We rent feeding equipment to dairy farms, and they struggle to find anyone to feed at five in the morning. I want a driverless feeding wagon. Our stationary mixer drops the ration in from above, and the wagon follows the guide wire in the floor. It lays feed along the fence on either side and pushes the old feed back as it goes. It doesn't have to mix. Plan on 150 a year and aim for a build cost of about €24,000.

A load is 650 kg at roughly 350 kg/m³, with stalks up to 400 mm long. A full load should be out in three minutes if needed, landing within half a metre of the wagon's side. We bill by ration, so it has to know what it laid to within 10 kg. Keep it under 2.8 m long, 1.75 m wide, 2.2 m high (the mixer's outlet) and 1.4 t empty (our trailers). On its own it drives at 0.3 m/s, over wet concrete, 5 % ramps and bevelled thresholds 15 mm high. Expect ten loads a day, up to six minutes each. In between it charges at our dock: 48 V, 40 A, two contact rails on the wagon's right, 533 and 597 mm above the floor.

People and cows will be around it. If it touches someone it must stop before anything rigid reaches them, and then take a 400 N shove there. A hand put in where the feed comes out, while it stands, must shut it down. Renters won't be gentle. Kerbs will knock whatever pushes the feed with 2,000 N sideways, it gets pressure-washed (IP65 for the electrics), and feed will jam in it. A jam mustn't break it, and a tractor must be able to tow out a dead one.

# The design

**1. What a loaded wagon asks of its wheels**

At the brief's limits it weighs 1,400 + 650 = 2,050 kg. A 5 % ramp asks 1,005 N, and rolling, taken at 3 %, asks 603 N. Two 400 mm wheels at the rear, each with a rated 250 N m, give 2 × 250 / 0.2 = 2,500 N. About 890 N is left for pushing feed.

The wheels steer by their difference in speed, and a twin-wheel caster carries the front. A steered axle would need another drive and a linkage. I estimate the loaded centre of mass 610 mm ahead of the drive axle, on a 1,160 mm wheelbase. That puts about 1,080 kg on the caster. Braking on wet concrete takes it to about 1,250 kg for a moment, and on dry concrete to more. At a dry friction of 0.7 that is about 1,400 kg, which would overload a caster rated for 1,200 kg by 17 %, so I take one rated for 1,500 kg. That leaves 7 %, so the loaded wagon's balance is to be weighed.

**2. Long stalks: a moving floor, not an auger**

An auger needs steep walls. Walls at 60° down to a 300 mm trough lose about 0.42 m³. Winning that back raises the rim by about 0.27 m and the top to about 2.4 m, which no longer passes under the mixer's outlet.

I choose a chain floor that rises 5° to the rear: two C2060 chains and 15 galvanised channel slats.

- **Torque needed:** with friction at 0.5, the load drags with 3.2 kN and the slope adds 0.56 kN. On a 61.6 mm sprocket radius that is 231 N m. The worm gearmotor gives 400 N m.
- **Jams:** the clutch slips at 500 N m, which is 8.1 kN. A slat held at its middle yields at 4 × 355 × 7,650 / 910 = 11.9 kN. Even a stuck clutch at 700 N m (11.4 kN) stays just below that.
- **Head shaft:** 35 mm C45. At 500 N m, torsion is 59 MPa. Bending is about 108 MPa with both chains pulling alike and about 200 MPa if one takes it all, before the keyways' notch effect.

**3. Loosening the load**

Two toothed beaters, 350 mm across, comb the feed off the end of the floor at 200 rpm. Their 168 mm tubes measure 528 mm round, so a 400 mm stalk cannot close on itself. One 2 kW motor drives the lower beater, and a 1:1 roller chain drives the upper one.

**4. One belt for both fences**

A belt to each side would double drives, drums and bearings. One 400 mm cross belt that reverses serves both, and crowned drums centre it in either direction. It runs at 0.99 m/s, 0.6 m above the floor. Feed falls for 0.35 s and lands about 0.24 m outside the wagon.

Behind each rubber curtain hangs a flap that the feed pushes open. A safety hinge switch reports it.

**5. The hopper is the scale pan**

Cells at the wheels would also weigh the plough's push. I therefore stand the hopper, with all its feed drives, on four 1,000 kg shear-beam cells on the chassis. Captive rubber mounts take up twist. The side shrouds stay on the chassis, and their lip seals don't touch the hopper.

**6. A plough that floats**

A pointed plough, 1,250 mm wide, pushes feed to both sides. It hangs on two arms from pivots ahead of the drive wheels. Lowered, the arms lie on rests, so weight and drag go into the chassis. The lift actuator's pin stands free in a slot.

Three ramped skids, and a lower edge that rises toward the nose, lift the blade over steps of up to 20 mm. For the way home, 2 kN on a 614 mm arm gives 1,228 N m, against an estimated 470 N m of weight. Guide plates on the rails take side knocks after 6 mm of play.

**7. Stopping within the bumper's give**

A laser scanner alone would depend on a clean window, so a sprung bumper tube backs it up. The braked wheels carry about 47 % of the weight, less what braking shifts forward. With the centre of mass about 0.8 m up and a wet friction of 0.3, they slow it at 0.3 × 4.65 / (1 + 0.3 × 0.8 / 1.16) = 1.16 m/s². From 0.3 m/s it needs 7 mm to trip, 15 mm of delay and 39 mm of sliding, 61 mm in all. Down a 5 % ramp it needs about 90 mm. Across its own 1.2 m, the bumper gives at least 74 mm before anything rigid is met.

**8. Energy, cables and the pressure washer**

Four 12 V, 105 Ah lead blocks hold 5.0 kWh and weigh 132 kg. Lithium would save mass that the 1.4 t limit doesn't ask for, at a higher price. With every drive at its rating, six minutes take 110 A × 48 V × 0.1 h = 0.53 kWh. The dock restores that in about 17 minutes, before losses.

Drives and controls sit in one sealed box in the left cabinet. Each of its 18 cables has its own grommet. Over the battery bay, cables run in troughs along the rails, clear of the floor's pan.

**9. Materials and making at 150 a year**

No die or mould pays at this volume, and the cost aim rules out stainless throughout.

- **Hopper, cabinets, belt frames:** 304, because silage juice is acid. Laser-cut, folded or rolled.
- **Chassis:** sawn S355 box section, 60 × 80 × 4, with laser-cut plates, welded and then coated.
- **Shrouds, doors, battery bay:** folded S235, powder coated. Inside bend radius is 1.25 times the sheet.
- **Thin sheet:** rivet nuts or welded tabs take the screws of panels that must come off.
- **Wear parts:** PP plough blades; HDPE chain strips and wipers, sawn flat. All are screwed on.
- **Shafts and stubs:** bright bar, or turned in one with flange and spigot.
- **Bought:** gearmotors, wheels, caster, bearings, chains, cells, actuator, batteries, safety devices.

**10. Assembly and service**

1. Weld and coat the chassis. Fit its electrics and wheel motors.
2. Hang the plough, bolt its rests under it, pin the actuator. Fit caster, antenna and load cells.
3. Build up the hopper with floor, belly pan, beaters and drives. Bolt the cross belt under it as a finished cassette.
4. Lower the hopper onto its cells and shim it.
5. Fit wheels, bumper, shrouds and control box.
6. Slide the batteries in from the sides. Close with covers, ledge and hood.

For service, the batteries slide out behind one clamp bar a side. Two screws drop the pan's cleaning hatch. Floor-chain tension is set from the front posts.

**11. Check against the brief**

- **650 kg:** not shown, with about 1 % of room to spare at 350 kg/m³. Level with its walls the hopper holds about 1.55 m³, or 540 kg. The rest would have to heap about 0.2 m on average, and only front and rear have fill guards. Four folded boards, welded on, therefore raise the rim by 0.2 m. Over a mouth of 1.13 × 1.42 m that adds 0.32 m³ where 0.31 m³ is missing, so whether lighter feed fits, and all of it slides off the deflector, is to be tested. If not, the boards must rise, within the 50 mm left below the mixer.
- **Out in three minutes:** to be tested. The floor runs 762 mm/min under about 1.4 m of load, which gives 1.8 minutes.
- **Landing within 0.5 m:** to be tested. The 0.24 m ignores the curtain and flap.
- **Weighing to 10 kg:** to be tested.
- **Size:** met, at 2.51 × 1.58 × 2.15 m against 2.8 × 1.75 × 2.2 m; the deeper bumpers make that about 2.6 m long.
- **Under 1.4 t:** to be weighed. I estimate about 1,290 kg, 34 kg of it for the boards on the rim, and about 1,300 kg with the new bumpers.
- **0.3 m/s and 5 % ramp:** met, with 1,608 N asked against 2,500 N of rated torque and about 2,800 N of wet grip.
- **15 mm thresholds:** the skids take the blade up 20 mm steps; on a narrow sill its edge, 10 mm up between them, may catch and then needs more skids. Rolling over them loaded is to be tested; a square edge could stop the loaded caster on wet concrete. Grip alone takes it up bevels of about 1 in 5, so the buyer is to be asked for their slope; steeper ones may need ramp plates.
- **Stop at a touch:** missed over the full width. Within the bumper's 1.2 m it is met by calculation on the level, 61 mm against 74, but a foot or a lying calf below the tube, which runs 0.4 m up, meets the plough first. The wheel boxes and cabinets stand out up to 0.18 m further on each side, with only the scanner to guard them. Missed down a wet 5 % ramp, at about 90 mm; slowing to 0.25 m/s there would bring it to 66 mm. To keep 0.3 m/s, the bumper must give 120 mm, as a friction of 0.25 would already take 112 mm. Foam bumpers with safety contacts and the same give must cover the fronts of plough, wheel boxes and cabinets; that the plough's outlasts the kerbs, and that a foot trips it and feed doesn't, has to be tested.
- **400 N shove, 2,000 N knock:** to be tested.
- **Hand in an outlet:** to be tested. An open flap stops everything while the wagon stands. Letting the belt clear itself after a halt would leave a hand unguarded for 2 s, so it clears before. Floor and beaters stop 3 s, or 0.9 m, ahead of the halt, also when someone enters the scanner's warning field, which is set to reach 1 m beyond the inner one. Braking them takes 0.3 s, the feed's fall 0.44 s and 1.25 m on the belt 1.26 s. That leaves 1 s for the flap to fall shut; whether stalks hold it open is to be tested. After any sudden stop while it feeds, even one for the scanner's inner field, someone must then reset it and may have to clear feed by hand; how often that keeps the cows waiting is to be tested.
- **Jam:** met by calculation for the slats while the clutch slips, 8.1 kN against 11.9 kN. If it sticks, the drive's current limit must cap the torque at 700 N m, for a margin of 5 %. One chain pulling alone then takes the head shaft to about 310 MPa, where normalised C45 yields at 305 MPa, so it needs a stronger steel or a thicker shaft. Chains, idler and beaters are to be tested.
- **Towing:** met at up to 0.5 m/s, where the wheels turn their motors at the rated 2,400 rpm. There are 30 mm eyes in the wheel plates, and the brakes are released by hand.
- **Dock:** met, contacts at 533 and 597 mm. Ten loads a day take 5.3 kWh against the bank's 5.0 kWh, so they depend on charging between them; how much current nearly full blocks take is to be tested.
- **Guide wire:** an antenna sits behind the plough's nose; how well it holds the track is to be tested.
- **Pushing feed back:** to be tested, with about 890 N left on a ramp.
- **IP65:** to be tested for the control box's seal. Stops, operator panel, isolator, junctions and safety switches are rated IP66 or IP67. Motors, actuator, scanner, lamps, bumper sensor, guide antenna and tag reader are ordered to IP65. The battery poles' insulating caps have no rating, and must be replaced by sealed ones.
- **€24,000:** not costed, which must be done before release. Lead blocks, one belt, painted mild steel and no tooling serve it.

The model that follows doesn't yet have the stronger head shaft, the sealed pole caps or the new bumpers. The bumpers hold up its release: without them, people and cows could be hurt. Still to be worked out are levers that give 120 mm clear of the lifted plough, and the foam's depth, fixing and wiring.

design.py (build123d, millimetres) builds the pieces and their assembly, and ends with product, the parts list, where each made piece names the folder of its shop programs. Its other words: bodies: what moves as one, the first standing still; joins: how the copies of a body hold; joints: a tree, each at 0 in the pose drawn; stops: copies that meet at the end of a range; loops: pins that close a linkage; couples: gears, screws, belts and cables; rolls: how it runs on the floor; springs: their two ends; cables: drawn only; order: each copy with the way it comes from, and how far; show: about six seconds of the product at work; along: threaded on before the wire is fixed; carries: the load of its use; yearly: how many are made in a year; spec: the ratings, loads, sizes and flows of such a product; drives: what moves each axis; tools: tool points with their payload. Part 1 of 6:

FILE: design.py
"""Autonomous feed wagon. The front faces -y, the wagon's left side is +x."""
import functools
import math
from itertools import groupby

from build123d import *


# ---------------------------------------------------------------- sizes
LEFT, RIGHT = 1, -1
SIDES = (LEFT, RIGHT)
CLEAR = {3: 3.4, 4: 4.5, 5: 5.5, 6: 6.6, 8: 9, 10: 11, 12: 13.5, 14: 15.5}  # clearance holes
LEAD_IN, BREAK = 1, 0.5  # chamfers
BEND = 1.25  # inside bend radius, in sheet thicknesses
SLOPE = 5  # the floor conveyor, the shrouds and the side doors rise to the rear
RISE = math.tan(math.radians(SLOPE))

# Hopper
WALL_T, WALL_X = 3, 570
INSIDE_X = WALL_X - WALL_T
POST_X, POST_DEPTH = 620, 80
TOP_Z, FOOT_Z, FOOT_Y = 1830, 622, 175
BOW_R, BOW_Z = 2350, 1010  # the arc of the front posts, which touches y = 0
RECESS, CREASE_Z = 30, 1175
TOP_BEAM_Z, TOP_BEAM_Y = 1725, 232
FRONT_KNEE, FRONT_LIP = (160, 830), (270, 815)
RIM_W, RIM_H, RIM_T, RIM_END_Y, REAR_RIM_Y = 50, 100, 3, 1600, 1680
RIM_Z = TOP_Z - RIM_H / 2
RIM_BOARD_H, RIM_BOARD_W, RIM_BOARD_LIP = 200, 50, 20  # boards on the rim make room for the full load
DEFLECTOR, DEFLECTOR_T = [(1350, 1725), (1490, 1805), (REAR_RIM_Y - RIM_W, 1820)], 2
HOOD = [(1684, 1790), (1962, 1620), (2215, 1128), (2215, 715)]
HOOD_T, HOOD_RAIL_T, STRAP_W = 1.5, 5, 40
HOOD_LIP, HOOD_LIP_X, HANDLE_X, HANDLE_SPAN = 50, 557, 300, 120
PEG_D, PEG_L, PEG_HOLE, PEG_SLOT = 8, 16, 11, 4  # hood and covers hang on pegs while their screws are out
OUTLET_Y0, OUTLET_Y1, OUTLET_Z, WALL_FOOT_Z = 1802, 2148, 800, 660
STEP_Y, STEP_Z = 1718, 685  # below the cabinet the outlet widens past the belt's front edge
FLAP_T, FLAP_PLAY, FLAP_LIP, FLAP_FOOT, FLAP_Z0, JAMB, FLAP_PEG_Z = 3, 3, 60, 356, 612, 20, 715  # no gap round a shut flap is over 20, to ISO 13857
FLAP_AXIS, FLAP_SWING, FLAP_X = (577, 820), 52, INSIDE_X + PEG_L
HINGE_Y, HINGE_L, HINGE_W, HINGE_D, HINGE_PIN, HINGE_KNUCKLE = (1860, 2090), 80, 45, 12, 6, 30
DUCT_T, DUCT_X, DUCT_Z = 2, 764, 1105
LEDGE = [(139, 883), (0, 840), (10, 692), (40, FOOT_Z), (75, FOOT_Z)]
LEDGE_T, LEDGE_RIB_X, LEDGE_RIB_T, VISOR_T = 2, 400, 4, 3
GUARD_W, GUARD_T, GUARD_TILT, GUARD_BRACKET_X, GUARD_BRACKET_T, GUARD_Y = 150, 3, 45, 450, 6, 160
GUARD_HEEL = 7  # between its brackets the guard reaches down to the rim

# Floor conveyor: C2060 chain on 10 teeth
IDLER_Y, IDLER_Z = 180, 712
PITCH, FLOOR_TEETH, RUN_LINKS, SLAT_LINKS = 38.1, 10, 40, 6
RUN = RUN_LINKS * PITCH
CHAIN_R = PITCH / 2 / math.sin(math.pi / FLOOR_TEETH)
CHAIN_X, LINK_H = 490, 18
STRIP_T, STRIP_W, STRIP_FROM, STRIP_L, STRIP_SINK = 5, 40, 85, 1360, 11.4
FLOOR_T, FLOOR_FROM = 3, 75
FLOOR_TOP = CHAIN_R - LINK_H / 2 - STRIP_T
RIB_W, RIB_H, RIB_AT = 40, 60, (280, 660, 1040, 1400)
SLAT_W, SLAT_LEG, SLAT_T, SLAT_L, SLAT_TOP, SLAT_SCREW_X, SLAT_LUG_T = 70, 30, 3, 936, 20, 455, 8
WIPER_W, WIPER_T, WIPER_L, WIPER_SCREW_X, WIPER_SLATS = 30, 6, 870, (-400, -200, 0, 200, 400), (3, 8, 13)
PAN_T, PAN_TOP, PAN_FROM, PAN_TO, PAN_X, PAN_H, PAN_LIP_H, PAN_WING_X, PAN_WING_TO = 1.5, -89.5, -103, 1490, 512, 30, 19, 554, 395
PAN_RAMP_L, PAN_RAMP_ANGLE = 25, 20  # the pan's rear edge is turned down, and leads slats and wipers in
BEARER_W, BEARER_T, BEARER_AT, PAN_BRACKET_X, PAN_BRACKET_T = 30, 10, 30, 430, 4
HATCH_W, HATCH_H, HATCH_T, HATCH_MOUTH, HATCH_SCREW_X, DRAIN_D, DRAIN_X = 100, 14, 2, (930, 70), 490, 9, (-400, -200, 200, 400)
RETURN_T, RETURN_EDGES = 18, (-8, 18)  # the return strips, from the chain's centre line
RETURN_L, RETURN_SCREW_Y = 1460, (-630, -210, 210, 630)  # they run on under the head sprockets
APRON_T, APRON_BAR_AT, APRON_REACH, APRON_LANE = 4, 40, 200, (445, 517)
EDGE_DROP = 85  # the wall's lower edge below the line of the shafts
SHAFT_D, SPIGOT_PLAY = 35, 0.04
KEY_W, KEY_H, KEY_DEPTH, BEATER_KEY, FLOOR_KEY, GEAR_KEY = 10, 8, 5, 32, 63, 100  # DIN 6885 A
FLOOR_KEY_X, GEAR_KEY_X, BEATER_KEY_X, FLOOR_HUB = 462.5, 690, 646, 60
DRIVE_END_X, PLAIN_END_X, CHAIN_END_X, IDLER_END_X = 746, 628, 668, 555
TAKE_UP_T, SLIDER_T, TAKE_UP_TRAVEL, TAKE_UP_BACK, JACK_H = 10, 15, 42, 7, 13  # the travel is more than a pair of links takes
IDLER_SPAN, IDLER_LEAN, IDLER_NUT_T = 130, 35, 12  # oval flange unit, two M12 on 130; it leans, so that a spanner clears the take-up screw
LUG_T, LUG_W, LUG_H = 15, 30, 28
SLEEVE_D, SLEEVE_L, SLEEVE_U = 25, 40, -168

# Beaters: 10B-1 chain on 20 teeth
LOWER_BEATER = (1700, 1115)
BEATER_PITCH, BEATER_TEETH, BEATER_LINKS, BEATER_LEAN = 15.875, 20, 28, 15
BEATER_D, BEATER_TUBE_D, BEATER_TUBE_T, BEATER_X = 350, 168, 3, 550
STAR_T, STAR_STEP, STAR_COUNT, STAR_TURN = 5, 120, 9, 40
END_DISC_T, FLANGE_D, FLANGE_T, FLANGE_PCD = 12, 84, 12, 62
SPIGOT_D, SPIGOT_L, STUB_FILLET = 25, 10, 3
BEATER_CHAIN_X = 659
PAD_T = 12
PAD_X = WALL_X + PAD_T
UCF207 = dict(side=117, bolts=92, bolt=12, flange=16, boss=96, high=34, ring=50, long=45, bore=SHAFT_D)
GEAR_W, BELT_GEAR_W, COLLAR = 100, 90, 5
GEAR_X, ARM_T, ARM_REACH, ARM_DROP, GEAR_PCD = 634, 6, 200, 25, 100
TORQUE_BUSH_D, TORQUE_BUSH_L, TORQUE_BUSH_PRESS = 25, 14, 0.04
TORQUE_BUSH_OUT = (TORQUE_BUSH_L - ARM_T) / 2

BELT_Y, BELT_W, BELT_T, BELT_FRAME_T, BELT_GAP = 1940, 400, 3, 3, 448
DRUM_X, DRUM_Z, DRUM_D, DRUM_T, DRUM_L, DRUM_DISC_T = 680, 548, 101, 4, 416, 8
LAGGING_T, CROWN, CROWN_L = 3, 0.75, 100  # crowned drums keep the belt centred both ways
DRUM_TUBE_D = DRUM_D - 2 * LAGGING_T
BELT_PLAY, BELT_TAKE_UP = 6, 30  # the idler moves out by 2.2 % of the centres
DRUM_SHAFT_D, DRUM_KEY_W, DRUM_KEY_H, DRUM_KEY_DEPTH, DRUM_KEY_L = 25, 8, 7, 4, 50
BELT_FRAME_X, BELT_FRAME_Z0, BELT_FRAME_Z1, BED_X, BED_T, NUT_PLATE_T = 735, 458, 640, 620, 2, 10
BELT_FACE = BELT_GAP / 2 + BELT_FRAME_T
UCF205 = dict(side=95, bolts=70, bolt=10, flange=14, boss=68, high=26, ring=34, long=36, bore=DRUM_SHAFT_D)
DRUM_PLAIN_END, DRUM_DRIVE_END, DRUM_KEY_AT = 265, 372, 315
BELT_GEAR_AT, BELT_ARM_REACH, BELT_ARM_DROP, BELT_GEAR_PCD = 272, 160, 28, 75
SCRAPER_X, SCRAPER_L, SCRAPER_LEG, SCRAPER_T, JACK_REACH = 480, 438, 30, 4, 90
HANGER_T, HANGER_W, HANGER_Z0, HANGER_Z1 = 8, 45, 580, 730
FLARE, SKIRT_T, SKIRT_W, SKIRT_STEP, SKIRT_X, SKIRT_BAR_AT = 42, 4, 116, 62, 690, 18
FLARE_X = INSIDE_X - HANGER_T - 4

# Side cabinets; the right one mirrors the left
CABINET_X, COVER_T, COVER_R, COVER_ARC_Z, COVER_TOP_Z, COVER_FOOT_Z = 770, 1.5, 680, 1270, 1722, 742
FACET_Y, FACET_Z, FACET_SWEEP, FACET_LEAN, FACET_TUCK, FACET_T = 950, 1113, 32, 9, 26, 2
BACK_Y, BACK_LEAN = 1735, 25
BACK_X, PANEL_X, PANEL_Z, ISOLATOR_Z, AERIAL = 670, 640, 1440, 1190, (620, 1600)  # the controls on the cabinets' backs
CUT_OUT_Y, CUT_OUT_Z = OUTLET_Y0 - 5, DUCT_Z + 7
SILL_Z, SILL_T, SILL_LIP_Y = 735, 4, 1605
ROOF_Z, ROOF_T, ROOF_Y0, ROOF_Y1, ROOF_LIP = COVER_TOP_Z + 2, 2, 1060, 1738, 18
COVER_GRIP, COVER_SCREW_Z, COVER_SWING = (1525, 1215), SILL_Z + 25, 0.8
TAB_Z, TAB_W, TAB_REACH, TAB_T = 1420, 24, 22, 6  # a screw at each edge of the cover, into a tab
GRIP_W, GRIP_H, GRIP_DEPTH, GRIP_WALL, GRIP_PLAY, GRIP_BARB = 140, 40, 18, 1.5, 0.2, 0.5
CURTAIN_Y, CURTAIN_W, CURTAIN_Z0, CURTAIN_T = 1925, 430, 615, 3
BAR_W, BAR_T, RAIL_BAR_T, BAR_Z = 25, 4, 8, (DUCT_Z - 12.5, 875, 630)

# Chassis
TUBE_W, TUBE_H, TUBE_T = 60, 80, 4
RAIL_X, RAIL_Z, RAIL_END_Y = 420, 460, 1600
RAIL_TOP, RAIL_OUT = RAIL_Z + TUBE_H / 2, RAIL_X + TUBE_W / 2
FRONT_MEMBER_Y, TOP_MEMBER_Y, REAR_MEMBER_Y = 511, 1421, RAIL_END_Y - TUBE_W / 2
CELL_X, CELL_SIDE, CELL_BOLTS, CELL_REACH, SEAT_T, BEAM = 330, 32, 25.4, 89, 15, 60  # shear beam, two M12
MOUNT_H, MOUNT_T, MOUNT_L, MOUNT_STUD, MOUNT_X, MOUNT_HOLE = 18, 5, 120, 50, 46, 14  # its wide holes take up 3 between the weldments
MOUNT_WASHER = (23, 4)  # DIN 6340 M8
SHIM_T, FOOT_T, FOOT_W = 2, 10, 44
BEAM_GUSSET_W, BEAM_GUSSET_H, BEAM_GUSSET_T = 50, 150, 6
TRAY_Y0, TRAY_Y1, TRAY_X, TRAY_Z, TRAY_T = 690, 1100, 440, 60, 4
BAY_FRAME_X, BAY_FRAME_T, BAY_FRAME_LEG, BAY_FRAME_HEAD = 435, 6, 45, 55
BATTERY, POLE, POLE_Y, POLE_Z = (395, 110, 286), 30, 28, 250  # front-terminal block, 12 V 105 Ah
BATTERY_GAP, CASE_T, CLAMP_T, CLAMP_H, CLAMP_Z, CLAMP_LUG_W, CLAMP_LUG_T = 4, 2, 6, 40, 180, 26, 10
FOAM_T, FOAM_FITTED, LINER_T, LINER_W, LINER_L, DIVIDER_T, DIVIDER_H = 10, 7, 5, 15, 380, 3, 25
CASE_X, CASE_Y, CASE_H = BATTERY_GAP / 2 + BATTERY[0] + FOAM_FITTED, BATTERY_GAP / 2 + BATTERY[1] + LINER_T, BATTERY[2] + LINER_T
CHARGE_X, CHARGE_Y, CHARGE_Z, CHARGE_T, CHARGE_ARM_L = -763, 1626, (533, 597), 8, 455
CONTACT_GUARD, CONTACT_GUARD_T, CONTACT_RAMP = (126, 146), 20, 25  # flush with the wheel box; the contacts stand 10 proud, and give that much
CONTACT_WASHER = (18, 1.6)  # ISO 7093 M6
TROUGH_W, TROUGH_H, TROUGH_L, TROUGH_T, TROUGH_Y, TROUGH_Z = 60, 27, 500, 2, 990, 488
CASTER_Y, CASTER_Z, CASTER_TRAIL, CASTER_D, CASTER_BOLTS = 250, 335, 60, 250, (105, 140)
GUSSET_X, GUSSET_T = 105, 10
BRACKET_T = 5

# Drive wheels
AXLE_Y, WHEEL_D, WHEEL_W, WHEEL_X, RIM_D, HUB_X, DISC_T = 1470, 400, 125, 625, 290, 570, 8
AXLE_Z = WHEEL_D / 2
WHEEL_PLATE_T, WHEEL_GEAR_D, WHEEL_GEAR_PCD, STUD_PCD = 15, 148, 174, 140
TOW_EYE, TOW_EYE_D = (1545, 370), 30

# Shrouds and side doors
NOSE_Y, NOSE_X, NOSE_T, NOSE_ANGLE = 140, 345, 4, 35
SHROUD_X, SHROUD_T, SHROUD_Z, SHROUD_H, SHROUD_LIP = 578, 2, 370, 214, 16
FENDER_Y0, FENDER_Y1, FENDER_X, FENDER_Z0, FENDER_Z1 = 1150, 1560, 781, 484, 682
FENDER_KNEE_Y, SEAL_H, SEAL_Z = FENDER_Y0 + FENDER_X - SHROUD_X, 60, 694
DOOR_X, DOOR_T, DOOR_Y0, DOOR_Y1, DOOR_Z0, DOOR_FOLD_Z, DOOR_LIP = 646, 3, 640, 1380, 42, 321, 42
DOOR_TUCK, DOOR_TUCK_Y, DOOR_TUCK_H, DOOR_GRIP = 28, 682, 310, (975, 275)

# Plough
PLOUGH_R, PLOUGH_CENTRE, PLOUGH_FROM, PLOUGH_TO = 1000, (-370, 730), -67.6, -5.6
BLADE_T, BLADE_H, BACKING_T, BACKING_H, PLOUGH_Z, PLOUGH_RIM, PLOUGH_RIM_T = 8, 280, 4, 260, 150, 20, 2
NOSE_BAR_D, WASHER = 16, (24, 2)  # ISO 7093 M8
PLOUGH_PIVOT, PLOUGH_ARM_T, PLOUGH_LIFT, BUSH_D = (1190, 395), 15, 3, 25
PLOUGH_ARM_H, PLOUGH_ARM_NECK = 64, (140, 240)
GUIDE_Y, GUIDE_W, GUIDE_Z = 620, 160, 320
REST_Y, REST_W, REST_H, REST_T = 666, 60, 36, 20
FLOAT_REACH, FLOAT_SLOT, FLOAT_FREE = 50, 25, 6  # in its slot the actuator's pin stands 6 free below the top, and the nose can rise by 56
SKID_L, SKID_T, SKID_Z, SKID_RAMP, BLADE_RELIEF = 120, 8, 5, 20, (8, 10)  # they lift the blade over steps of up to 20
PLOUGH_TUBE, PLOUGH_TUBE_Z, CLEVIS_REACH, CLEVIS_GAP, CLEVIS_T, CLEVIS_D = 40, 80, 35, 27, 6, 10

# Bumper
BUMPER_D, BUMPER_T, BUMPER_R, BUMPER_HALF_ANGLE, BUMPER_Y, BUMPER_Z = 26.9, 2.6, 1300, 27.5, -275, 415
STAY_X, STAY_T, STAY_Y, STAY_TOP_Z = 300, 6, -130, 535
CROSSBAR_W, CROSSBAR_H, CROSSBAR_Z = 25, 40, 465
BUMPER_PIVOT, STOP_R, BUMPER_SWING, PIN_D, PIN_HOLE = (-190, 550), 37, 42, 12, 12.3  # it gives 74 or more along its whole length before anything rigid is met
LEVER_X, LEVER_T, CHEEK_X = 31, 6, 38
SENSOR_SIDE, SENSOR_TOP, SENSOR_GAP, FLAG_Y, FLAG_W = 40, 47, 6, -154, 28
SPRING_D, SPRING_WIRE, SPRING_FREE, SPRING_COILS = 28, 3.2, 117, 23
SPRING_BAR, SPRING_ANCHOR = (-120, 545), (-35, 420)
SPRING_L = math.dist(SPRING_BAR, SPRING_ANCHOR) - PIN_D

# Control box
BOX_Y, BOX_Z, BOX_W, BOX_H, BOX_D, BOX_T, BOX_END_T = 1365, 1205, 280, 560, 130, 2, 6
BOX_RAIL_T, SEAL_WASHER, HEAT_PLATE_T = 8, (16, 2), 6
BOX_X = WALL_X + BOX_RAIL_T + SEAL_WASHER[1]
MOUTH_W, MOUTH_H = BOX_W - 2 * BOX_T, BOX_H - 2 * BOX_END_T
GASKET_T, GASKET_FITTED, GASKET_BAND, LID_SCREW_AT, BOX_LIP = 3, 2, (1, 9), 17, 24  # measured outward from the mouth
BOARD_W, BOARD_H, BOARD_T, BOARD_HOLE_D, BOARD_AT, STANDOFF_H = 160, 100, 1.6, 3.2, (0, 60), 8
BOARD_HOLES = [Pos(x, y) for x in (-74, 0, 74) for y in (-44, 44)]
PLUGS = {"supply": (-30, 35), "safety": (50, 35), "radio": (-66, 0), "drives": (-50, -32), "trunk": (10, -32), "scale": (35, -32), "lamp": (60, -32)}
PLUG_H = 9
MOTOR_LANES, POWER_LANES = (-100, -50, 0, 50, 100), range(-100, 101, 25)
MOTOR_ROW, POWER_ROW = 60, 100
# Each cable enters by a grommet of its own size
MOTOR_CABLES = (14, 14, 9, 19, 9)  # wheels 4 mm2, beaters 10 mm2, floor and belt 1.5 mm2
SIDE_CABLES = (7, 7, 5, 5)  # between the motors' cables: charging minus, actuator, operator panel's supply, aerial
POWER_CABLES = (7, 10, 5, 10, 10, 6, 6, 7, 7)  # charging plus, plus, guard loop, minus, trunk, scales, rear lamp, cover switches, operator panel's buttons


# ---------------------------------------------------------------- drawing aids
def sin(a): return math.sin(math.radians(a))
def cos(a): return math.cos(math.radians(a))
def tan(a): return math.tan(math.radians(a))


def polar(r, a, centre=(0, 0)):
    return centre[0] + r * cos(a), centre[1] + r * sin(a)


class Via(tuple):
    """A point of an outline that an arc runs through."""


def outline(plane, points):
    """A closed outline on the plane; a third number rounds that corner."""
    ring = [*points, points[0]]
    with BuildSketch(plane) as sketch:
        with BuildLine():
            for a, b, c in zip(ring, ring[1:], [*ring[2:], None]):
                if isinstance(b, Via):
                    ThreePointArc(a[:2], tuple(b), c[:2])
                elif not isinstance(a, Via):
                    Line(a[:2], b[:2])
        make_face()
        for p in points:
            if len(p) > 2:
                fillet(sketch.vertices().sort_by_distance((*p[:2], 0))[0], p[2])
    return sketch.sketch


def folded(plane, points, t):
    """The section of a bent sheet. The points follow one face, the sheet lies to their left (t > 0) or right; a third number is a rolled radius."""
    p = [Vector(*q[:2]) for q in points]
    ways = [(b - a).normalized() for a, b in zip(p, p[1:])]
    normal = lambda way: Vector(-way.Y, way.X) * t
    run = [(p[0], normal(ways[0]), tuple)]
    for corner, given, a, b in zip(p[1:], points[1:], ways, ways[1:]):
        turn = math.copysign(a.get_angle(b), a.cross(b).Z)
        r = given[2] if len(given) > 2 else abs(t) * (BEND + (turn * t > 0))
        back, middle = r * tan(abs(turn) / 2), corner + (b - a).normalized() * (r / cos(turn / 2) - r)
        run += [(corner - a * back, normal(a), tuple), (middle, normal((a + b).normalized()), Via), (corner + b * back, normal(b), tuple)]
    run.append((p[-1], normal(ways[-1]), tuple))
    return outline(plane, [kind((q.X, q.Y)) for q, n, kind in run] + [kind(((q + n).X, (q + n).Y)) for q, n, kind in run[::-1]])


def inset(points, d):
    """The line that runs d to the left of the points."""
    p = [Vector(*q) for q in points]
    normals = [Vector(a.Y - b.Y, b.X - a.X).normalized() for a, b in zip(p, p[1:])]
    moved = [q + (m + n) * (d / (1 + m.dot(n))) for q, m, n in zip(p, normals[:1] + normals, normals + normals[-1:])]
    return [(q.X, q.Y) for q in moved]


def toward(a, b, distance):
    return tuple(p + (q - p) * distance / math.dist(a, b) for p, q in zip(a, b))


def crossing(a, b, c, d):
    """Where the lines through a, b and through c, d meet."""
    a, b, c, d = (Vector(*p) for p in (a, b, c, d))
    return tuple(a + (b - a) * ((c - a).cross(d - c).Z / (b - a).cross(d - c).Z))[:2]


def plate(plane, points, t, mode=Mode.ADD):
    extrude(outline(plane, points), amount=t, dir=plane.z_dir, mode=mode)


def bent(plane, points, t, length):
    extrude(folded(plane, points, t), amount=length, dir=plane.z_dir)


def box(x0, x1, y0, y1, z0, z1, r=0, mode=Mode.ADD):
    plate(Plane.XY.offset(z0), rectangle(x0, x1, y0, y1, r), z1 - z0, mode)


def rectangle(x0, x1, y0, y1, r=0):
    return [(x, y, r) if r else (x, y) for x, y in ((x0, y0), (x1, y0), (x1, y1), (x0, y1))]


def rod(place, d, length, mode=Mode.ADD):
    with Locations(place):
        Cylinder(d / 2, length, align=(Align.CENTER, Align.CENTER, Align.MIN), mode=mode)


def turned(points):
    """Revolves a profile of (radius, z) about the z axis."""
    revolve(outline(Plane.XZ, points), Axis.Z)


def holes(places, d, depth=20, inside=Location()):
    """Holes that reach depth to both sides of each place; inside is where the piece stands."""
    with Locations(*[inside.inverse() * p for p in places]):
        Hole(d / 2, depth)


def slot(place, d, length, depth=20):
    with BuildSketch(Plane(place)) as sketch:
        SlotCenterToCenter(length, d)
    extrude(sketch.sketch, amount=depth, both=True, mode=Mode.SUBTRACT)


def at(point, axis=(0, 0, 1), x=None):
    """A place whose z runs along the axis."""
    axis = Vector(axis).normalized()
    x = x or ((0, 1, 0) if abs(axis.X) > 0.999 else (1, 0, 0) if abs(axis.X) < 1e-6 else Vector(0, 0, 1).cross(axis))
    return Location(Plane(point, x_dir=x, z_dir=axis))


def out(side, x, y, z):
    """A place on the wagon's side that faces outward."""
    return at((side * x, y, z), (side, 0, 0))


def along(a, b, distance, x=0):
    """A place on the sheet from a to b (y, z), facing to the left of that way."""
    way = (Vector(0, *b[:2]) - Vector(0, *a[:2])).normalized()
    return at(Vector(x, *a[:2]) + way * distance, (0, -way.Z, way.Y))


def circle_of(count, pcd, start=0):
    return [Pos(*polar(pcd / 2, start + k * 360 / count)) for k in range(count)]


def grid(w, h):
    return [Pos(i * w / 2, j * h / 2) for i in (-1, 1) for j in (-1, 1)]


def on(places, pattern, lift=0):
    return [p * q * Pos(0, 0, lift) for p in places for q in pattern]


def pair(x, y=0, z=0):
    return [Pos(side * x, y, z) for side in SIDES]


def side_plane(x):
    return Plane.YZ.offset(x)


FLIP = Rot(180, 0, 0)
HERE = [Location()]
facing = lambda place: tuple(round(v, 5) + 0 for v in place.z_axis.direction)


# ---------------------------------------------------------------- layout
def bow(z, inset=0):
    """The point (y, z) of the front's arc, or of one that lies further in."""
    return BOW_R - math.sqrt((BOW_R - inset) ** 2 - (z - BOW_Z) ** 2), z


def rolled_bow(z0, z1, inset, flat):
    """Start, rolled corner and end of a sheet that follows the front's arc up from z0 to z1, with a flat at each end."""
    r = BOW_R - inset
    a0, a1 = (math.degrees(math.asin((z - BOW_Z) / r) + way * flat / r) for z, way in ((z0, 1), (z1, -1)))
    point = lambda a, reach: (BOW_R - reach * cos(a), BOW_Z + reach * sin(a))
    end = lambda a, z: (point(a, r)[0] + (z - point(a, r)[1]) * tan(a), z)
    return [end(a0, z0), (*point((a0 + a1) / 2, r / cos((a1 - a0) / 2)), r), end(a1, z1)]


DECK = Pos(0, IDLER_Y, IDLER_Z) * Rot(SLOPE, 0, 0)  # x across, y up the floor, z square to it
HEAD = polar(RUN, SLOPE, (IDLER_Y, IDLER_Z))
UPPER_BEATER = polar(BEATER_LINKS * BEATER_PITCH, 90 + BEATER_LEAN, LOWER_BEATER)
BEATERS = [at((0, *centre), (1, 0, 0)) for centre in (LOWER_BEATER, UPPER_BEATER)]
wall_edge = lambda y: (y, IDLER_Z - EDGE_DROP + (y - IDLER_Y) * RISE)
shroud_edge = lambda y, up=0: (y, SHROUD_Z + up + y * RISE)
cover_x = lambda z, inset=0: CABINET_X - COVER_R + math.sqrt((COVER_R - inset) ** 2 - max(z - COVER_ARC_Z, 0) ** 2)
facet_y = lambda x, z: FACET_Y + (x - WALL_X) * tan(FACET_SWEEP) + abs(z - FACET_Z) * tan(FACET_LEAN if z > FACET_Z else FACET_TUCK) / cos(FACET_SWEEP)
back_y = lambda z: BACK_Y + (COVER_TOP_Z - z) * tan(BACK_LEAN)
on_back = lambda x, z: at((x, back_y(z), z), (0, cos(BACK_LEAN), sin(BACK_LEAN)))
COVER_SWEEP = math.degrees(math.asin((COVER_TOP_Z - 15 - COVER_ARC_Z) / COVER_R))
COVER_KNEE = (CABINET_X, COVER_ARC_Z + COVER_R * tan(COVER_SWEEP / 2))
cover_tip = lambda z, off=0: (CABINET_X - (z - COVER_KNEE[1]) * tan(COVER_SWEEP) + off / cos(COVER_SWEEP), z)
nose_y = lambda x: NOSE_Y + (x - NOSE_X) / tan(NOSE_ANGLE)


def chain_pin(k, pitch=PITCH, teeth=FLOOR_TEETH, links=RUN_LINKS):
    """Pin k of a chain round two equal sprockets, counted from the top of the first."""
    r, half = pitch / 2 / math.sin(math.pi / teeth), links + teeth // 2
    k %= 2 * half
    j = k % half
    u, w = (j * pitch, r) if j <= links else polar(r, 90 - (j - links) * 360 / teeth, (links * pitch, 0))
    return (u, w) if k < half else (links * pitch - u, -w)


def chain_link(k):
    (u0, w0), (u1, w1) = chain_pin(k), chain_pin(k + 1)
    return Pos(0, (u0 + u1) / 2, (w0 + w1) / 2) * Rot(math.degrees(math.atan2(w1 - w0, u1 - u0)), 0, 0)


SLATS = [chain_link(k) * Pos(0, 0, SLAT_TOP) for k in range(SLAT_LINKS // 2, 2 * RUN_LINKS + FLOOR_TEETH, SLAT_LINKS)]
SLAT_PLACES = on([DECK], SLATS)
WIPERS, WIPER_HOLES = [SLAT_PLACES[n - 1] for n in WIPER_SLATS], [Pos(x, 0, WIPER_T) for x in WIPER_SCREW_X]
FLOOR_CHAINS = [DECK * Pos(CHAIN_X, 0, 0), DECK * Pos(-CHAIN_X, 0, 0) * Rot(0, 180, 0)]
STRIPS = [DECK * Pos(side * CHAIN_X, STRIP_FROM + STRIP_L / 2, FLOOR_TOP) * Rot(0, 0, 90 - 90 * side) for side in SIDES]
STRIP_SCREW_Y = (-600, -200, 200, 600)
STRIP_HOLES = [Pos(14, y, STRIP_T) for y in STRIP_SCREW_Y]
PAN = DECK * Pos(0, 0, PAN_TOP)
HATCH = PAN * Pos(0, PAN_FROM + HATCH_W / 2, -PAN_T) * FLIP
RETURN_STRIPS = [PAN * Pos(side * CHAIN_X, STRIP_FROM + RETURN_L / 2) * Rot(0, 0, 90 - 90 * side) for side in SIDES]
RETURN_HOLES = [Pos(0, y, RETURN_T) for y in RETURN_SCREW_Y]
FLOOR_SPROCKETS = [DECK * out(side, CHAIN_X, u, 0) for u in (RUN, 0) for side in SIDES]
BEARINGS = [out(side, PAD_X, *centre) for centre in (HEAD, LOWER_BEATER, UPPER_BEATER) for side in SIDES]
SLIDERS = [DECK * out(side, INSIDE_X, 0, 0) * Rot(0, 0, -side * IDLER_LEAN) for side in SIDES]
IDLER_BEARINGS = on(SLIDERS, [Pos(0, 0, -TAKE_UP_T) * FLIP])
IDLER_BOLTS = pair(IDLER_SPAN / 2)
JACK_LUGS = [DECK * at((side * (INSIDE_X + SLIDER_T + JACK_H), 0, 0), (0, 1, 0), (side, 0, 0)) for side in SIDES]
SLEEVES = [DECK * at((side * (INSIDE_X + SLIDER_T + JACK_H), SLEEVE_U, 0), (0, -1, 0)) for side in SIDES]
BEATER_ENDS = [out(side, BEATER_X, *centre) for centre in (LOWER_BEATER, UPPER_BEATER) for side in SIDES]
BEATER_SPROCKETS = [out(LEFT, BEATER_CHAIN_X, *centre) * Rot(0, 0, BEATER_LEAN) for centre in (LOWER_BEATER, UPPER_BEATER)]
BEATER_ENDS = [end * Rot(0, 0, BEATER_LEAN * side) for end, side in zip(BEATER_ENDS, SIDES * 2)]
GEARS = [out(RIGHT, GEAR_X, *HEAD), out(RIGHT, GEAR_X, *LOWER_BEATER)]
GEAR_OUTPUTS = [gear * Rot(0, 0, -turn) for gear, turn in zip(GEARS, (SLOPE, BEATER_LEAN))]
ARMS = [GEARS[0] * Pos(0, 0, -ARM_T), GEARS[1] * FLIP]
TORQUE_POSTS = [out(RIGHT, GEAR_X - ARM_T - TORQUE_BUSH_OUT, y - ARM_REACH, z + way * ARM_DROP) for (y, z), way in ((HEAD, -1), (LOWER_BEATER, 1))]

DRUMS = [at((side * DRUM_X, BELT_Y, DRUM_Z), (0, -1, 0)) for side in SIDES]
BELT_FRAMES = [Pos(0, BELT_Y, 0) * Rot(0, 0, turn) for turn in (0, 180)]
DRUM_BEARINGS = [at((side * DRUM_X, BELT_Y + way * BELT_FACE, DRUM_Z), (0, way, 0), (side, 0, 0)) for side in SIDES for way in (-1, 1)]
HANGERS = [frame * Pos(side * (INSIDE_X - HANGER_T / 2), -BELT_FACE - HANGER_W / 2, 0) for frame in BELT_FRAMES for side in SIDES]
BELT_LUGS = [at((JACK_REACH - DRUM_X, BELT_Y + way * (BELT_FACE + JACK_H), DRUM_Z), (1, 0, 0), (0, way, 0)) for way in (-1, 1)]
BELT_GEAR = DRUMS[0] * Pos(0, 0, BELT_GEAR_AT)
BELT_POST = BELT_GEAR * Pos(-BELT_ARM_REACH, -BELT_ARM_DROP, -ARM_T - TORQUE_BUSH_OUT)
SKIRTS = on(BELT_FRAMES, [along((-BELT_FACE - FLARE, BELT_FRAME_Z1 + FLARE), (-BELT_FACE, BELT_FRAME_Z1), 0)], BELT_FRAME_T)
SKIRT_HOLES = [Pos(x, SKIRT_BAR_AT) for x in (-530, -265, 0, 265, 530)]
MUD_FLAP_Z, MUD_FLAP_X, MUD_FLAP_T = 483, 600, 6
MUD_FLAPS = [at((side * MUD_FLAP_X, BELT_Y - BELT_FACE, MUD_FLAP_Z), (0, -1, 0)) for side in SIDES]
MUD_FLAP_HOLES = pair(70)
HINGES = [at((side * FLAP_AXIS[0], y, FLAP_AXIS[1]), (side, 0, 0), (0, side, 0)) for y in HINGE_Y for side in SIDES]  # y up, z outward
HINGE_HOLES, LEAF_HOLES = pair(25, 30, WALL_X - FLAP_AXIS[0]), pair(25, -30, FLAP_X - FLAP_AXIS[0])
FLAP_PEGS = [out(side, INSIDE_X, y, FLAP_PEG_Z) for side in SIDES for y in (OUTLET_Y0 + JAMB / 2, OUTLET_Y1 - JAMB / 2)]
FLAP_LEAD_Y, DUCT_MIDDLE = HINGE_Y[0] - 30, (WALL_X + DUCT_X) / 2
DUCTS = [side * Rot(0, 0, turn) for turn in (0, 180) for side in pair(DUCT_MIDDLE, (OUTLET_Y0 + OUTLET_Y1) / 2)]

CELLS = [Pos(side * CELL_X, y, z + SEAT_T) for y, z in ((FRONT_MEMBER_Y, RAIL_TOP), (TOP_MEMBER_Y, RAIL_TOP + TUBE_H)) for side in SIDES]
CELL_HOLES = [Pos(0, way * CELL_BOLTS / 2) for way in (-1, 1)]
LOAD_POINT = [Pos(0, CELL_REACH)]
MOUNTS = on(CELLS, LOAD_POINT, CELL_SIDE)
BEAMS = [(p.position.Y, p.position.Z + MOUNT_H + SHIM_T + FOOT_T + BEAM / 2) for p in MOUNTS[::2]]
PAN_SEAT = PAN_TOP - PAN_T - BEARER_T
PAN_SEATS = [DECK * Pos(0, (y + BEAM / 2 - IDLER_Y + PAN_SEAT * sin(SLOPE)) / cos(SLOPE), PAN_SEAT) for y, _ in BEAMS]
BEARERS = on(PAN_SEATS, [Pos(0, BEARER_AT)])
AXLES = [out(side, RAIL_OUT + WHEEL_PLATE_T, AXLE_Y, AXLE_Z) for side in SIDES]
HUBS = [out(side, HUB_X, AXLE_Y, AXLE_Z) for side in SIDES]
CASTER = Pos(0, CASTER_Y, CASTER_Z)
TRAY_Y = (TRAY_Y0 + TRAY_Y1) / 2
BAY_ENDS = [Pos(0, TRAY_Y, TRAY_Z + TRAY_T) * Rot(0, 0, turn) for turn in (0, 180)]
BATTERIES = on(BAY_ENDS, [Pos((BATTERY[0] + BATTERY_GAP) / 2, way * (BATTERY[1] + BATTERY_GAP) / 2) for way in (-1, 1)])
LINERS = on(BAY_ENDS, [at((CASE_X / 2, way * y, z), inward) for way in (-1, 1)
    for y, z, inward in ((CASE_Y, BATTERY[2] / 2, (0, -way, 0)), (CASE_Y / 2, CASE_H, (0, 0, -1)))])
CLAMPS = [out(side, CASE_X, TRAY_Y, CLAMP_Z) for side in SIDES]
CLAMP_REACH = CASE_Y + CASE_T + CLAMP_LUG_W / 2
CHARGE_FACE, CONTACT_GUARD_HOLES = at((CHARGE_X, CHARGE_Y, sum(CHARGE_Z) / 2), (-1, 0, 0)), pair(41, 0, CONTACT_GUARD_T)
TROUGHS = [Pos(side * (RAIL_X - TUBE_W / 2), TROUGH_Y, TROUGH_Z) * Rot(0, 0, 90 - 90 * side) for side in SIDES]
DOOR_BRACKET_Z, DOOR_BRACKET_H, SHROUD_BRACKET_H, FENDER_BRACKET_H = 185, 210, 170, 80
DOOR_BRACKETS = [Pos(side * DOOR_X, y, DOOR_BRACKET_Z) * Rot(0, 90 - 90 * side, 0) for y in (TRAY_Y0 - BRACKET_T, TRAY_Y1) for side in SIDES]
SHROUD_BRACKETS = [Pos(side * SHROUD_X, 1090, RAIL_TOP + SHROUD_BRACKET_H / 2) * Rot(0, 90 - 90 * side, 0) for side in SIDES]
FENDER_BRACKETS = [Pos(side * FENDER_X, TOP_MEMBER_Y + TUBE_W / 2, RAIL_TOP + 5 + FENDER_BRACKET_H / 2) * Rot(0, 90 - 90 * side, 0) for side in SIDES]
bracket_holes = lambda h: [at((0, 35, way * (h / 2 - 20)), (1, 0, 0)) for way in (-1, 1)]

PLOUGH_SPAN = PLOUGH_TO - PLOUGH_FROM
PLOUGH_HALVES = [Pos(side * PLOUGH_CENTRE[0], PLOUGH_CENTRE[1], PLOUGH_Z) * Rot(0, 0, 90 - side * (90 - (PLOUGH_FROM + PLOUGH_TO) / 2)) for side in SIDES]
BLADE_HOLES = [Rot(0, 0, k * (PLOUGH_SPAN - 2.4) / 4) * at((PLOUGH_R, 0, z), (1, 0, 0)) for k in range(-2, 3) for z in (-110, 0, 110) if z or abs(k) == 2]
BACKING_R = PLOUGH_R - BLADE_T - BACKING_T
backing_x = lambda y: PLOUGH_CENTRE[0] + math.sqrt(BACKING_R ** 2 - (y - PLOUGH_CENTRE[1]) ** 2)
backing_y = lambda x, r=BACKING_R: PLOUGH_CENTRE[1] - math.sqrt(r ** 2 - (x - PLOUGH_CENTRE[0]) ** 2)
PLOUGH_PLAY, PIVOT_SHIM, BUSH_FLANGE = 6, (35, 5), (36, 4)  # the play a side takes up 3 on each weldment; shims leave 1 of it at the pivots
PLOUGH_ARM_X, BUSH_L = RAIL_OUT + WHEEL_PLATE_T + PLOUGH_PLAY, PLOUGH_ARM_T + 2 * PLOUGH_PLAY
PLOUGH_PIVOTS = [out(side, RAIL_OUT + WHEEL_PLATE_T, *PLOUGH_PIVOT) for side in SIDES]
PLOUGH_ARM_FRONT = backing_y(PLOUGH_ARM_X + PLOUGH_ARM_T) + 0.2
RESTS = [out(side, RAIL_OUT + WHEEL_PLATE_T, REST_Y, PLOUGH_PIVOT[1] - (PLOUGH_ARM_H + REST_H) / 2) for side in SIDES]
REST_HOLES = pair(REST_W / 4, 0, REST_T)
LIFT_Y = FRONT_MEMBER_Y + TUBE_W / 2 + CLEVIS_REACH
LIFT_TOP, LIFT_FOOT = (0, LIFT_Y, RAIL_Z - 15), (0, LIFT_Y, PLOUGH_TUBE_Z + PLOUGH_TUBE / 2 + FLOAT_REACH)
CLEVIS_GRIP, BUMPER_GRIP = CLEVIS_GAP + 2 * CLEVIS_T, 2 * CHEEK_X + LEVER_T
CLEVIS_PINS = [at(Vector(p) + Vector(CLEVIS_GRIP / 2, 0, 0), (1, 0, 0)) for p in (LIFT_TOP, LIFT_FOOT)]
STRUT_MITRE = 9
STRUT_L = backing_x(LIFT_Y) - PLOUGH_ARM_X - PLOUGH_ARM_T - 0.3

BUMPER_STOP = (BUMPER_PIVOT[0], BUMPER_PIVOT[1] - STOP_R)
BUMPER_PINS = [out(LEFT, BUMPER_GRIP / 2, *p) for p in (BUMPER_PIVOT, BUMPER_STOP, SPRING_ANCHOR)]
SPRING_ENDS = [Vector(0, *toward(a, b, PIN_D / 2)) for a, b in ((SPRING_ANCHOR, SPRING_BAR), (SPRING_BAR, SPRING_ANCHOR))]
SPRING = at(SPRING_ENDS[0], SPRING_ENDS[1] - SPRING_ENDS[0])
BUMPER = Pos(0, BUMPER_Y + BUMPER_R, BUMPER_Z)
BUMPER_ENDS = [BUMPER * Rot(0, 0, side * BUMPER_HALF_ANGLE) * at((0, -BUMPER_R, 0), (side, 0, 0)) for side in SIDES]
STAY_FEET = [at((side * (STAY_X + 12), NOSE_Y, 497), (0, -1, 0), (side, 0, 0)) for side in SIDES]
STAY_FOOT_HOLES = [Pos(10, way * 78) for way in (-1, 1)]
BUMPER_SENSOR = at((0, STAY_Y, CROSSBAR_Z), (0, -1, 0))
FLAG_Z = CROSSBAR_Z + SENSOR_TOP + SENSOR_GAP

GUARDS = [Pos(0, GUARD_Y, TOP_Z + RIM_BOARD_H), Pos(0, REAR_RIM_Y - 2, TOP_Z + RIM_BOARD_H) * Rot(0, 0, 180)]
SIDE_BOARD_L = REAR_RIM_Y - GUARD_Y + 2
SIDE_BOARDS = [Pos(side * INSIDE_X, REAR_RIM_Y - SIDE_BOARD_L / 2, TOP_Z) * Rot(0, 0, 90 - 90 * side) for side in SIDES]
GUARD_SHEET = Pos(0, 0, GUARD_BRACKET_T) * Rot(-GUARD_TILT, 0, 0)
GUARD_BRACKETS = on(GUARDS, pair(GUARD_BRACKET_X))
GUARD_HOLES = [GUARD_SHEET * Pos(0, -y, GUARD_T) for y in (30, 70)]
GUARD_FOOT_HOLES = pair(11, 32, GUARD_BRACKET_T)
HOOD_RAIL_X = INSIDE_X - STRAP_W / 2
HOOD_HOLES = [along(HOOD[k], HOOD[k + 1], d, side * HOOD_RAIL_X) for k, d in ((0, 60), (1, 270), (2, 60), (2, 340)) for side in SIDES]
HOOD_PEGS = [along(HOOD[0], HOOD[1], 200, side * HOOD_RAIL_X) * Pos(0, 0, -HOOD_T - HOOD_RAIL_T) for side in SIDES]
HANDLES = [along(HOOD[1], HOOD[2], 280, side * HANDLE_X) for side in SIDES]
HANDLE_HOLES = [Pos(0, way * HANDLE_SPAN / 2) for way in (-1, 1)]
LEDGE_HOLES = [along(LEDGE[k], LEDGE[k + 1], d, side * LEDGE_RIB_X) * FLIP for k, d in ((0, 118), (2, 45)) for side in SIDES]
FRONT_SECTION = rolled_bow(CREASE_Z, TOP_Z - WALL_T - 1, RECESS, 30)[::-1] + [FRONT_KNEE, FRONT_LIP]
APRON = along(FRONT_KNEE, FRONT_LIP, math.dist(FRONT_KNEE, FRONT_LIP) - APRON_BAR_AT) * Pos(0, 0, WALL_T)
APRON_HOLES = [Pos(x, 0) for x in (-540, -270, 0, 270, 540)]
SCANNER = Pos(0, 52, 922)
VISOR_HOLES = [along(FRONT_KNEE, FRONT_SECTION[2], 128, side * 55) for side in SIDES]
STOPS = [along(LEDGE[1], LEDGE[0], 78, -520), out(LEFT, POST_X, 50, 911), *[on_back(side * BACK_X, 1290) for side in SIDES]]
STOP_HOLES, STOP_FLOOR = [Pos(0, way * 26) for way in (-1, 1)], 6
LAMP_SHELF_T, LAMP_Z, REAR_LAMP_X = 4, 1750, 600
LAMPS = [Pos(-(WALL_X + POST_X) / 2, bow(LAMP_Z - LAMP_SHELF_T)[0] - 42, LAMP_Z), Pos(REAR_LAMP_X, RIM_END_Y + WALL_T + 42, LAMP_Z) * Rot(0, 0, 180)]
LAMP_HOLES, LAMP_CABLE, LAMP_FLOOR = [Pos(0, way * 16) for way in (-1, 1)], Pos(16, 0), 6
CURTAIN_BARS = [out(side, DUCT_X + RAIL_BAR_T + CURTAIN_T, CURTAIN_Y, z) for z in BAR_Z for side in SIDES]
BAR_HOLES = [Pos(y, 0) for y in (-100, 190)]
COVER_PEGS = [out(side, CABINET_X - COVER_T - SILL_T, y, COVER_SCREW_Z) for side in SIDES for y in (1365, 1535)]
TAB_TILT, TAB_X = math.degrees(math.asin((TAB_Z - COVER_ARC_Z) / COVER_R)), cover_x(TAB_Z)
TAB_EDGES = ((facet_y(TAB_X, TAB_Z) + 0.33, math.degrees(math.atan(sin(TAB_TILT) * tan(FACET_SWEEP) - cos(TAB_TILT) * tan(FACET_LEAN) / cos(FACET_SWEEP)))),
    (back_y(TAB_Z) - FACET_T / cos(BACK_LEAN) + 0.25, 180 + math.degrees(math.atan(cos(TAB_TILT) * tan(BACK_LEAN)))))
COVER_TABS = [at((side * TAB_X, y, TAB_Z), (side * cos(TAB_TILT), 0, sin(TAB_TILT)), (0, 1, 0)) * Rot(0, 0, side * turn) * Pos(TAB_REACH, 0, 0)
    for side in SIDES for y, turn in TAB_EDGES]
# Snap-in pocket grips: sheet, places
GRIPS = {"Cover grip": (COVER_T, [out(side, CABINET_X, *COVER_GRIP) for side in SIDES]),
    "Door grip": (DOOR_T, [out(side, DOOR_X + DOOR_T, *DOOR_GRIP) for side in SIDES])}

BOX = out(LEFT, BOX_X, BOX_Y, BOX_Z)  # x to the rear, y up, z outward
BOX_HOLES = grid(BOX_W - 50, BOX_H - 50)
LID_HOLES = [Pos(i * (MOUTH_W / 2 + LID_SCREW_AT), j * (MOUTH_H / 2 + LID_SCREW_AT) / 2) for i in (-1, 0, 1) for j in range(-2, 3) if i or abs(j) == 2]
PANEL = BOX * Pos(0, 0, BOX_T + HEAT_PLATE_T)
BOARD = PANEL * Pos(*BOARD_AT, STANDOFF_H)
ENTRY = BOX * at((0, -BOX_H / 2, (MOTOR_ROW + POWER_ROW) / 2), (0, -1, 0))
ENTRY_HOLES = pair(118)
ANTENNA_BRACKET_T, ANTENNA_Y, ANTENNA_Z, READER_X = 5, 20, 95, 175
JUNCTION = out(LEFT, GUSSET_X + GUSSET_T / 2, 300, 440)
BAY_Z, SWITCH_X, SWITCH_Y = TRAY_Z + TRAY_T + POLE_Z, 745, 1440
POLE_X, MINUS_X, FUSE_X = CASE_X + 15, 150, 310
TAGS = [out(side, CABINET_X - COVER_T, SWITCH_Y, 800) * FLIP for side in SIDES]
# Bought units on two screwed ears: (width, height, depth), screw, places
UNITS = {
    "Motor drive": ((44, 150, 80), 4, on([PANEL], [Pos(x, -100) for x in MOTOR_LANES])),
    "Precharge": ((28, 70, 70), 4, [PANEL * Pos(-112, 185)]),
    "Contactor": ((46, 70, 105), 4, [PANEL * Pos(-71, 185)]),
    "Converter": ((96, 70, 105), 4, [PANEL * Pos(4, 185)]),
    "Safety relay": ((45, 70, 105), 4, [PANEL * Pos(85, 185)]),
    "Charge diode": ((40, 70, 40), 4, [PANEL * Pos(-110, 60)]),
    "Radio": ((40, 70, 25), 4, [PANEL * Pos(110, 60)]),
    "Fuse block": ((40, 216, 36), 4, [PANEL * Pos(0, -222) * Rot(0, 0, 90)]),
    "Front junction": ((70, 150, 35), 4, [JUNCTION * Rot(0, 0, 90)]),
    "Scale junction": ((56, 120, 35), 4, [Pos(0, TOP_MEMBER_Y, RAIL_TOP + TUBE_H) * Rot(0, 0, 90)]),
    "Guide antenna": ((50, 200, 45), 4, [at((0, ANTENNA_Y, ANTENNA_Z), (0, -1, 0), (0, 0, 1))]),
    "Tag reader": ((60, 70, 45), 4, [at((READER_X, ANTENNA_Y, ANTENNA_Z), (0, -1, 0), (0, 0, 1))]),
    "Main fuse": ((40, 100, 35), 6, [at((FUSE_X, TRAY_Y1, BAY_Z), (0, 1, 0), (0, 0, 1))]),
    "Charging contact": ((36, 70, 30), 6, [at((CHARGE_X, CHARGE_Y, z), (-1, 0, 0), (0, 0, 1)) for z in CHARGE_Z]),
    "Isolator": ((66, 66, 20), 4, [on_back(BACK_X, ISOLATOR_Z)]),
    "Radio aerial": ((50, 50, 30), 4, [on_back(*AERIAL)]),
    "Operator panel": ((120, 150, 45), 4, [on_back(PANEL_X, PANEL_Z)]),
    "Cover switch": ((26, 60, 80), 4, pair(SWITCH_X, SWITCH_Y, SILL_Z + SILL_T)),
    "Chain tensioner": ((40, 90, 92), 6, [BEATER_SPROCKETS[0] * Pos(-78.2, BEATER_LINKS * BEATER_PITCH / 2, PAD_X - BEATER_CHAIN_X)]),
}
PANEL_UNITS, SENSOR_UNITS, POWER_UNITS, BACK_UNITS = list(UNITS)[:8], list(UNITS)[8:12], list(UNITS)[12:14], list(UNITS)[14:17]
# Units that are wired from behind, at a sealed neck through the sheet: its diameter and length
NECKS = {"Charging contact": (16, 14), "Isolator": (50, 42), "Radio aerial": (16, 14), "Operator panel": (20, 14)}
neck_holes = lambda name: holes(UNITS[name][2], NECKS[name][0] + 1, 10)
BUTTONS, BUTTON_HOLE = [Pos(x, 42, UNITS["Operator panel"][0][2]) for x in (36, 0, -36)], 22.3
EAR, EAR_T = 16, 5
ears = lambda name: on(UNITS[name][2], [Pos(0, way * (UNITS[name][0][1] + EAR) / 2) for way in (-1, 1)], EAR_T)

nose_corner = lambda side, z: at((side * (SHROUD_X - 45 * sin(NOSE_ANGLE)), nose_y(SHROUD_X) - 45 * cos(NOSE_ANGLE), z),
    (side * cos(NOSE_ANGLE), -sin(NOSE_ANGLE), 0))
set_screw = lambda places, r, z: [p * at((0, r, z), (0, 1, 0)) for p in places]

MOTOR_X, POWER_X, SWITCH_WAY_X = BOX_X + MOTOR_ROW, BOX_X + POWER_ROW, 705
MOTOR_Y, POWER_Y = [BOX_Y + x for x in MOTOR_LANES], [BOX_Y + x for x in POWER_LANES]
BEATER_WAY, FLOOR_WAY, STOP_WAY, FEED_WAY = (-655, 1255), (-684, 1305), (-45, 90), (734, 1555)
SILL_WAYS = [*[(MOTOR_X, MOTOR_Y[k]) for k in (0, 1, 2, 4)], *[(POWER_X, POWER_Y[k]) for k in (0, 2, 3, 4, 5)], FEED_WAY, (SWITCH_WAY_X, SWITCH_Y),
    (-SWITCH_WAY_X, SWITCH_Y), FLOOR_WAY]

# Rubber grommets: hole, sheet, bore, places
GROMMETS = {
    "Tray grommet": (15, TRAY_T, 12, [at((x, TRAY_Y1, BAY_Z), (0, 1, 0)) for x in (POLE_X, MINUS_X)]),
    "Sill grommet": (18, SILL_T, 15, [Pos(x, y, SILL_Z + SILL_T) for x, y in SILL_WAYS]),
    "Beater grommet": (24, SILL_T, 20, [Pos(x, y, SILL_Z + SILL_T) for x, y in ((MOTOR_X, MOTOR_Y[3]), BEATER_WAY)]),
    "Roof grommet": (9.5, ROOF_T, 6, [Pos(*tuple((LAMPS[1] * LAMP_CABLE).position)[:2], ROOF_Z + ROOF_T)]),
    "Take-up grommet": (15, TAKE_UP_T, 12, [DECK * out(LEFT, INSIDE_X, *STOP_WAY)]),
    "Nose grommet": (16, NOSE_T, 8, [at((-60, NOSE_Y, 470), (0, -1, 0))]),
    "Cabinet grommet": (9.5, FACET_T, 6, [on_back(-BACK_X, 1200)]),
    "Duct grommet": (9.5, DUCT_T, 6, pair(DUCT_MIDDLE, FLAP_LEAD_Y, DUCT_Z)),
    "Ledge grommet": (16, LEDGE_T, 9, [along(LEDGE[1], LEDGE[0], 45, x) for x in (-462, 95)]),
}
cable_holes = lambda name: holes(GROMMETS[name][3], GROMMETS[name][0], 10)

# Bonded cable holders: width of the eye between centres, its height and radius, and places with what each is bonded to; the cables run along y
DUCT_FACE, DUCT_CLEAT_X, DUCT_CLIP_X, DUCT_CLEAT_Z, CONDUIT_X, CONDUIT_CLIP_Z = OUTLET_Y0 - DUCT_T, 720, -750, (1050, 930), -553, 1650
WINDOW_LANE, CHARGE_CLIP = ((150, 805), (335, 632)), (-480, RAIL_END_Y, RAIL_TOP + TUBE_H / 2)  # cables follow the edge of the left wall's window
CLEATS = {
    "Beam cleat": (24, 18, 11, [(at((x, BEAMS[1][0] - BEAM / 2, BEAMS[1][1]), (0, -1, 0), (0, 0, 1)), "Weigh beam-2") for x in (-440, -100, 240)]),
    "Cable cleat": (30, 18, 7.5, [
        (at((155, TOP_MEMBER_Y - TUBE_W / 2, RAIL_TOP + TUBE_H / 2), (0, -1, 0)), "Top member-1"),
        *[(at((RAIL_X - TUBE_W / 2, y, RAIL_Z), (-1, 0, 0)), "Rail-1") for y in ((POWER_Y[0] + POWER_Y[1]) / 2, POWER_Y[3])],
        *[(at((x, REAR_MEMBER_Y, RAIL_TOP), (0, 0, 1), (0, 1, 0)), "Rear member-1") for x in (-200, 150)],
        *[(at((x, TRAY_Y + way * (CASE_Y + CASE_T), BAY_Z), (0, way, 0), (0, 0, 1)), f"Battery case-{n}") for n, x, way in ((1, 0, -1), (2, -130, 1))],
        (at((0, ANTENNA_Y, 280), (0, -1, 0)), "Antenna bracket-1"),
        *[(along(*LEDGE[1:3], 65, side * LEDGE_RIB_X) * Pos(0, 0, LEDGE_T + LEDGE_RIB_T) * Rot(0, 0, 90), f"Ledge rib-{n}")
            for n, side in enumerate(SIDES, 1)],
        *[(at((DUCT_CLEAT_X, DUCT_FACE, z), (0, -1, 0)), "Duct front-1") for z in DUCT_CLEAT_Z]]),
    "Cable clip": (0, 9, 7.5, [
        *[(at((DUCT_CLIP_X, DUCT_FACE, z), (0, -1, 0)), "Duct front-2") for z in DUCT_CLEAT_Z],
        *[(at((PAD_X, 1523, z), (1, 0, 0)), "Left bearing pad-1") for z in (1440, 1240)],
        *[(along(FRONT_SECTION[2], FRONT_KNEE, d, CONDUIT_X) * FLIP, "Front wall-1") for d in (50, 165)],
        (at((CONDUIT_X, *bow(CONDUIT_CLIP_Z, RECESS)), (0, bow(CONDUIT_CLIP_Z, RECESS)[0] - BOW_R, CONDUIT_CLIP_Z - BOW_Z)), "Front wall-1"),
        (at((INSIDE_X, *toward(*WINDOW_LANE, 105)), (1, 0, 0), facing(along(*WINDOW_LANE, 0))), "Take-up plate-1"),
        *[(out(side, WALL_X, FLAP_LEAD_Y, 895), f"Side wall-{n}") for n, side in enumerate(SIDES, 1)],
        (at(CHARGE_CLIP, (0, 1, 0), (0, 0, 1)), "Charge arm-1")]),
}

# Fasteners: their standard, and where each one bears. Those in tapped holes have a locking patch to DIN 267-28.
FASTENERS = {
    "Caster bolt": ("ISO4017 M12x25", on([CASTER * FLIP], grid(*CASTER_BOLTS), 10)),
    "Wheel gear screw": ("ISO4762 M10x30", on([p * FLIP for p in AXLES], circle_of(6, WHEEL_GEAR_PCD), WHEEL_PLATE_T)),
    "Wheel nut": ("ISO7040 M14", on(HUBS, circle_of(5, STUD_PCD), DISC_T)),
    "Cell bolt": ("ISO4017 M12x45", on(CELLS, CELL_HOLES, CELL_SIDE)),
    "Mount nut": ("ISO7040 M12", [p * FLIP for p in on(CELLS, LOAD_POINT)]),
    "Mount screw": ("ISO4017 M8x20", [p * FLIP for p in on(MOUNTS, pair(MOUNT_X), MOUNT_H - MOUNT_T - MOUNT_WASHER[1])]),
    "Battery bolt": ("ISO4017 M8x16", on(CLAMPS, pair(CLAMP_REACH), CLAMP_T)),
    "Contact guard screw": ("ISO7380 M6x30", on([CHARGE_FACE], CONTACT_GUARD_HOLES, CONTACT_WASHER[1])),
    "Pivot bolt": ("ISO4017 M12x45", on(PLOUGH_PIVOTS, HERE, BUSH_L + BUSH_FLANGE[1])),
    "Rest bolt": ("ISO4017 M10x35", on(RESTS, REST_HOLES)),
    "Blade screw": ("ISO7380 M8x25", on(PLOUGH_HALVES, BLADE_HOLES, WASHER[1])),
    "Stay bolt": ("ISO4017 M8x20", on(STAY_FEET, STAY_FOOT_HOLES, STAY_T)),
    "Shroud screw": ("ISO7380 M8x20", on([nose_corner(side, z) for side in SIDES
        for z in (445, 595)] + on(SHROUD_BRACKETS, bracket_holes(SHROUD_BRACKET_H)) + on(FENDER_BRACKETS, bracket_holes(FENDER_BRACKET_H)), HERE, SHROUD_T)),
    "Door screw": ("ISO7380 M8x20", on(DOOR_BRACKETS, bracket_holes(DOOR_BRACKET_H), DOOR_T)),
    "Sensor screw": ("ISO4762 M4x45", on([BUMPER_SENSOR], pair(14), SENSOR_SIDE)),
    "Antenna bolt": ("ISO4017 M8x16", pair(30, 112, CASTER_Z + SEAT_T + ANTENNA_BRACKET_T)),
    "Strip screw": ("ISO10642 M5x16", on(STRIPS, STRIP_HOLES)),
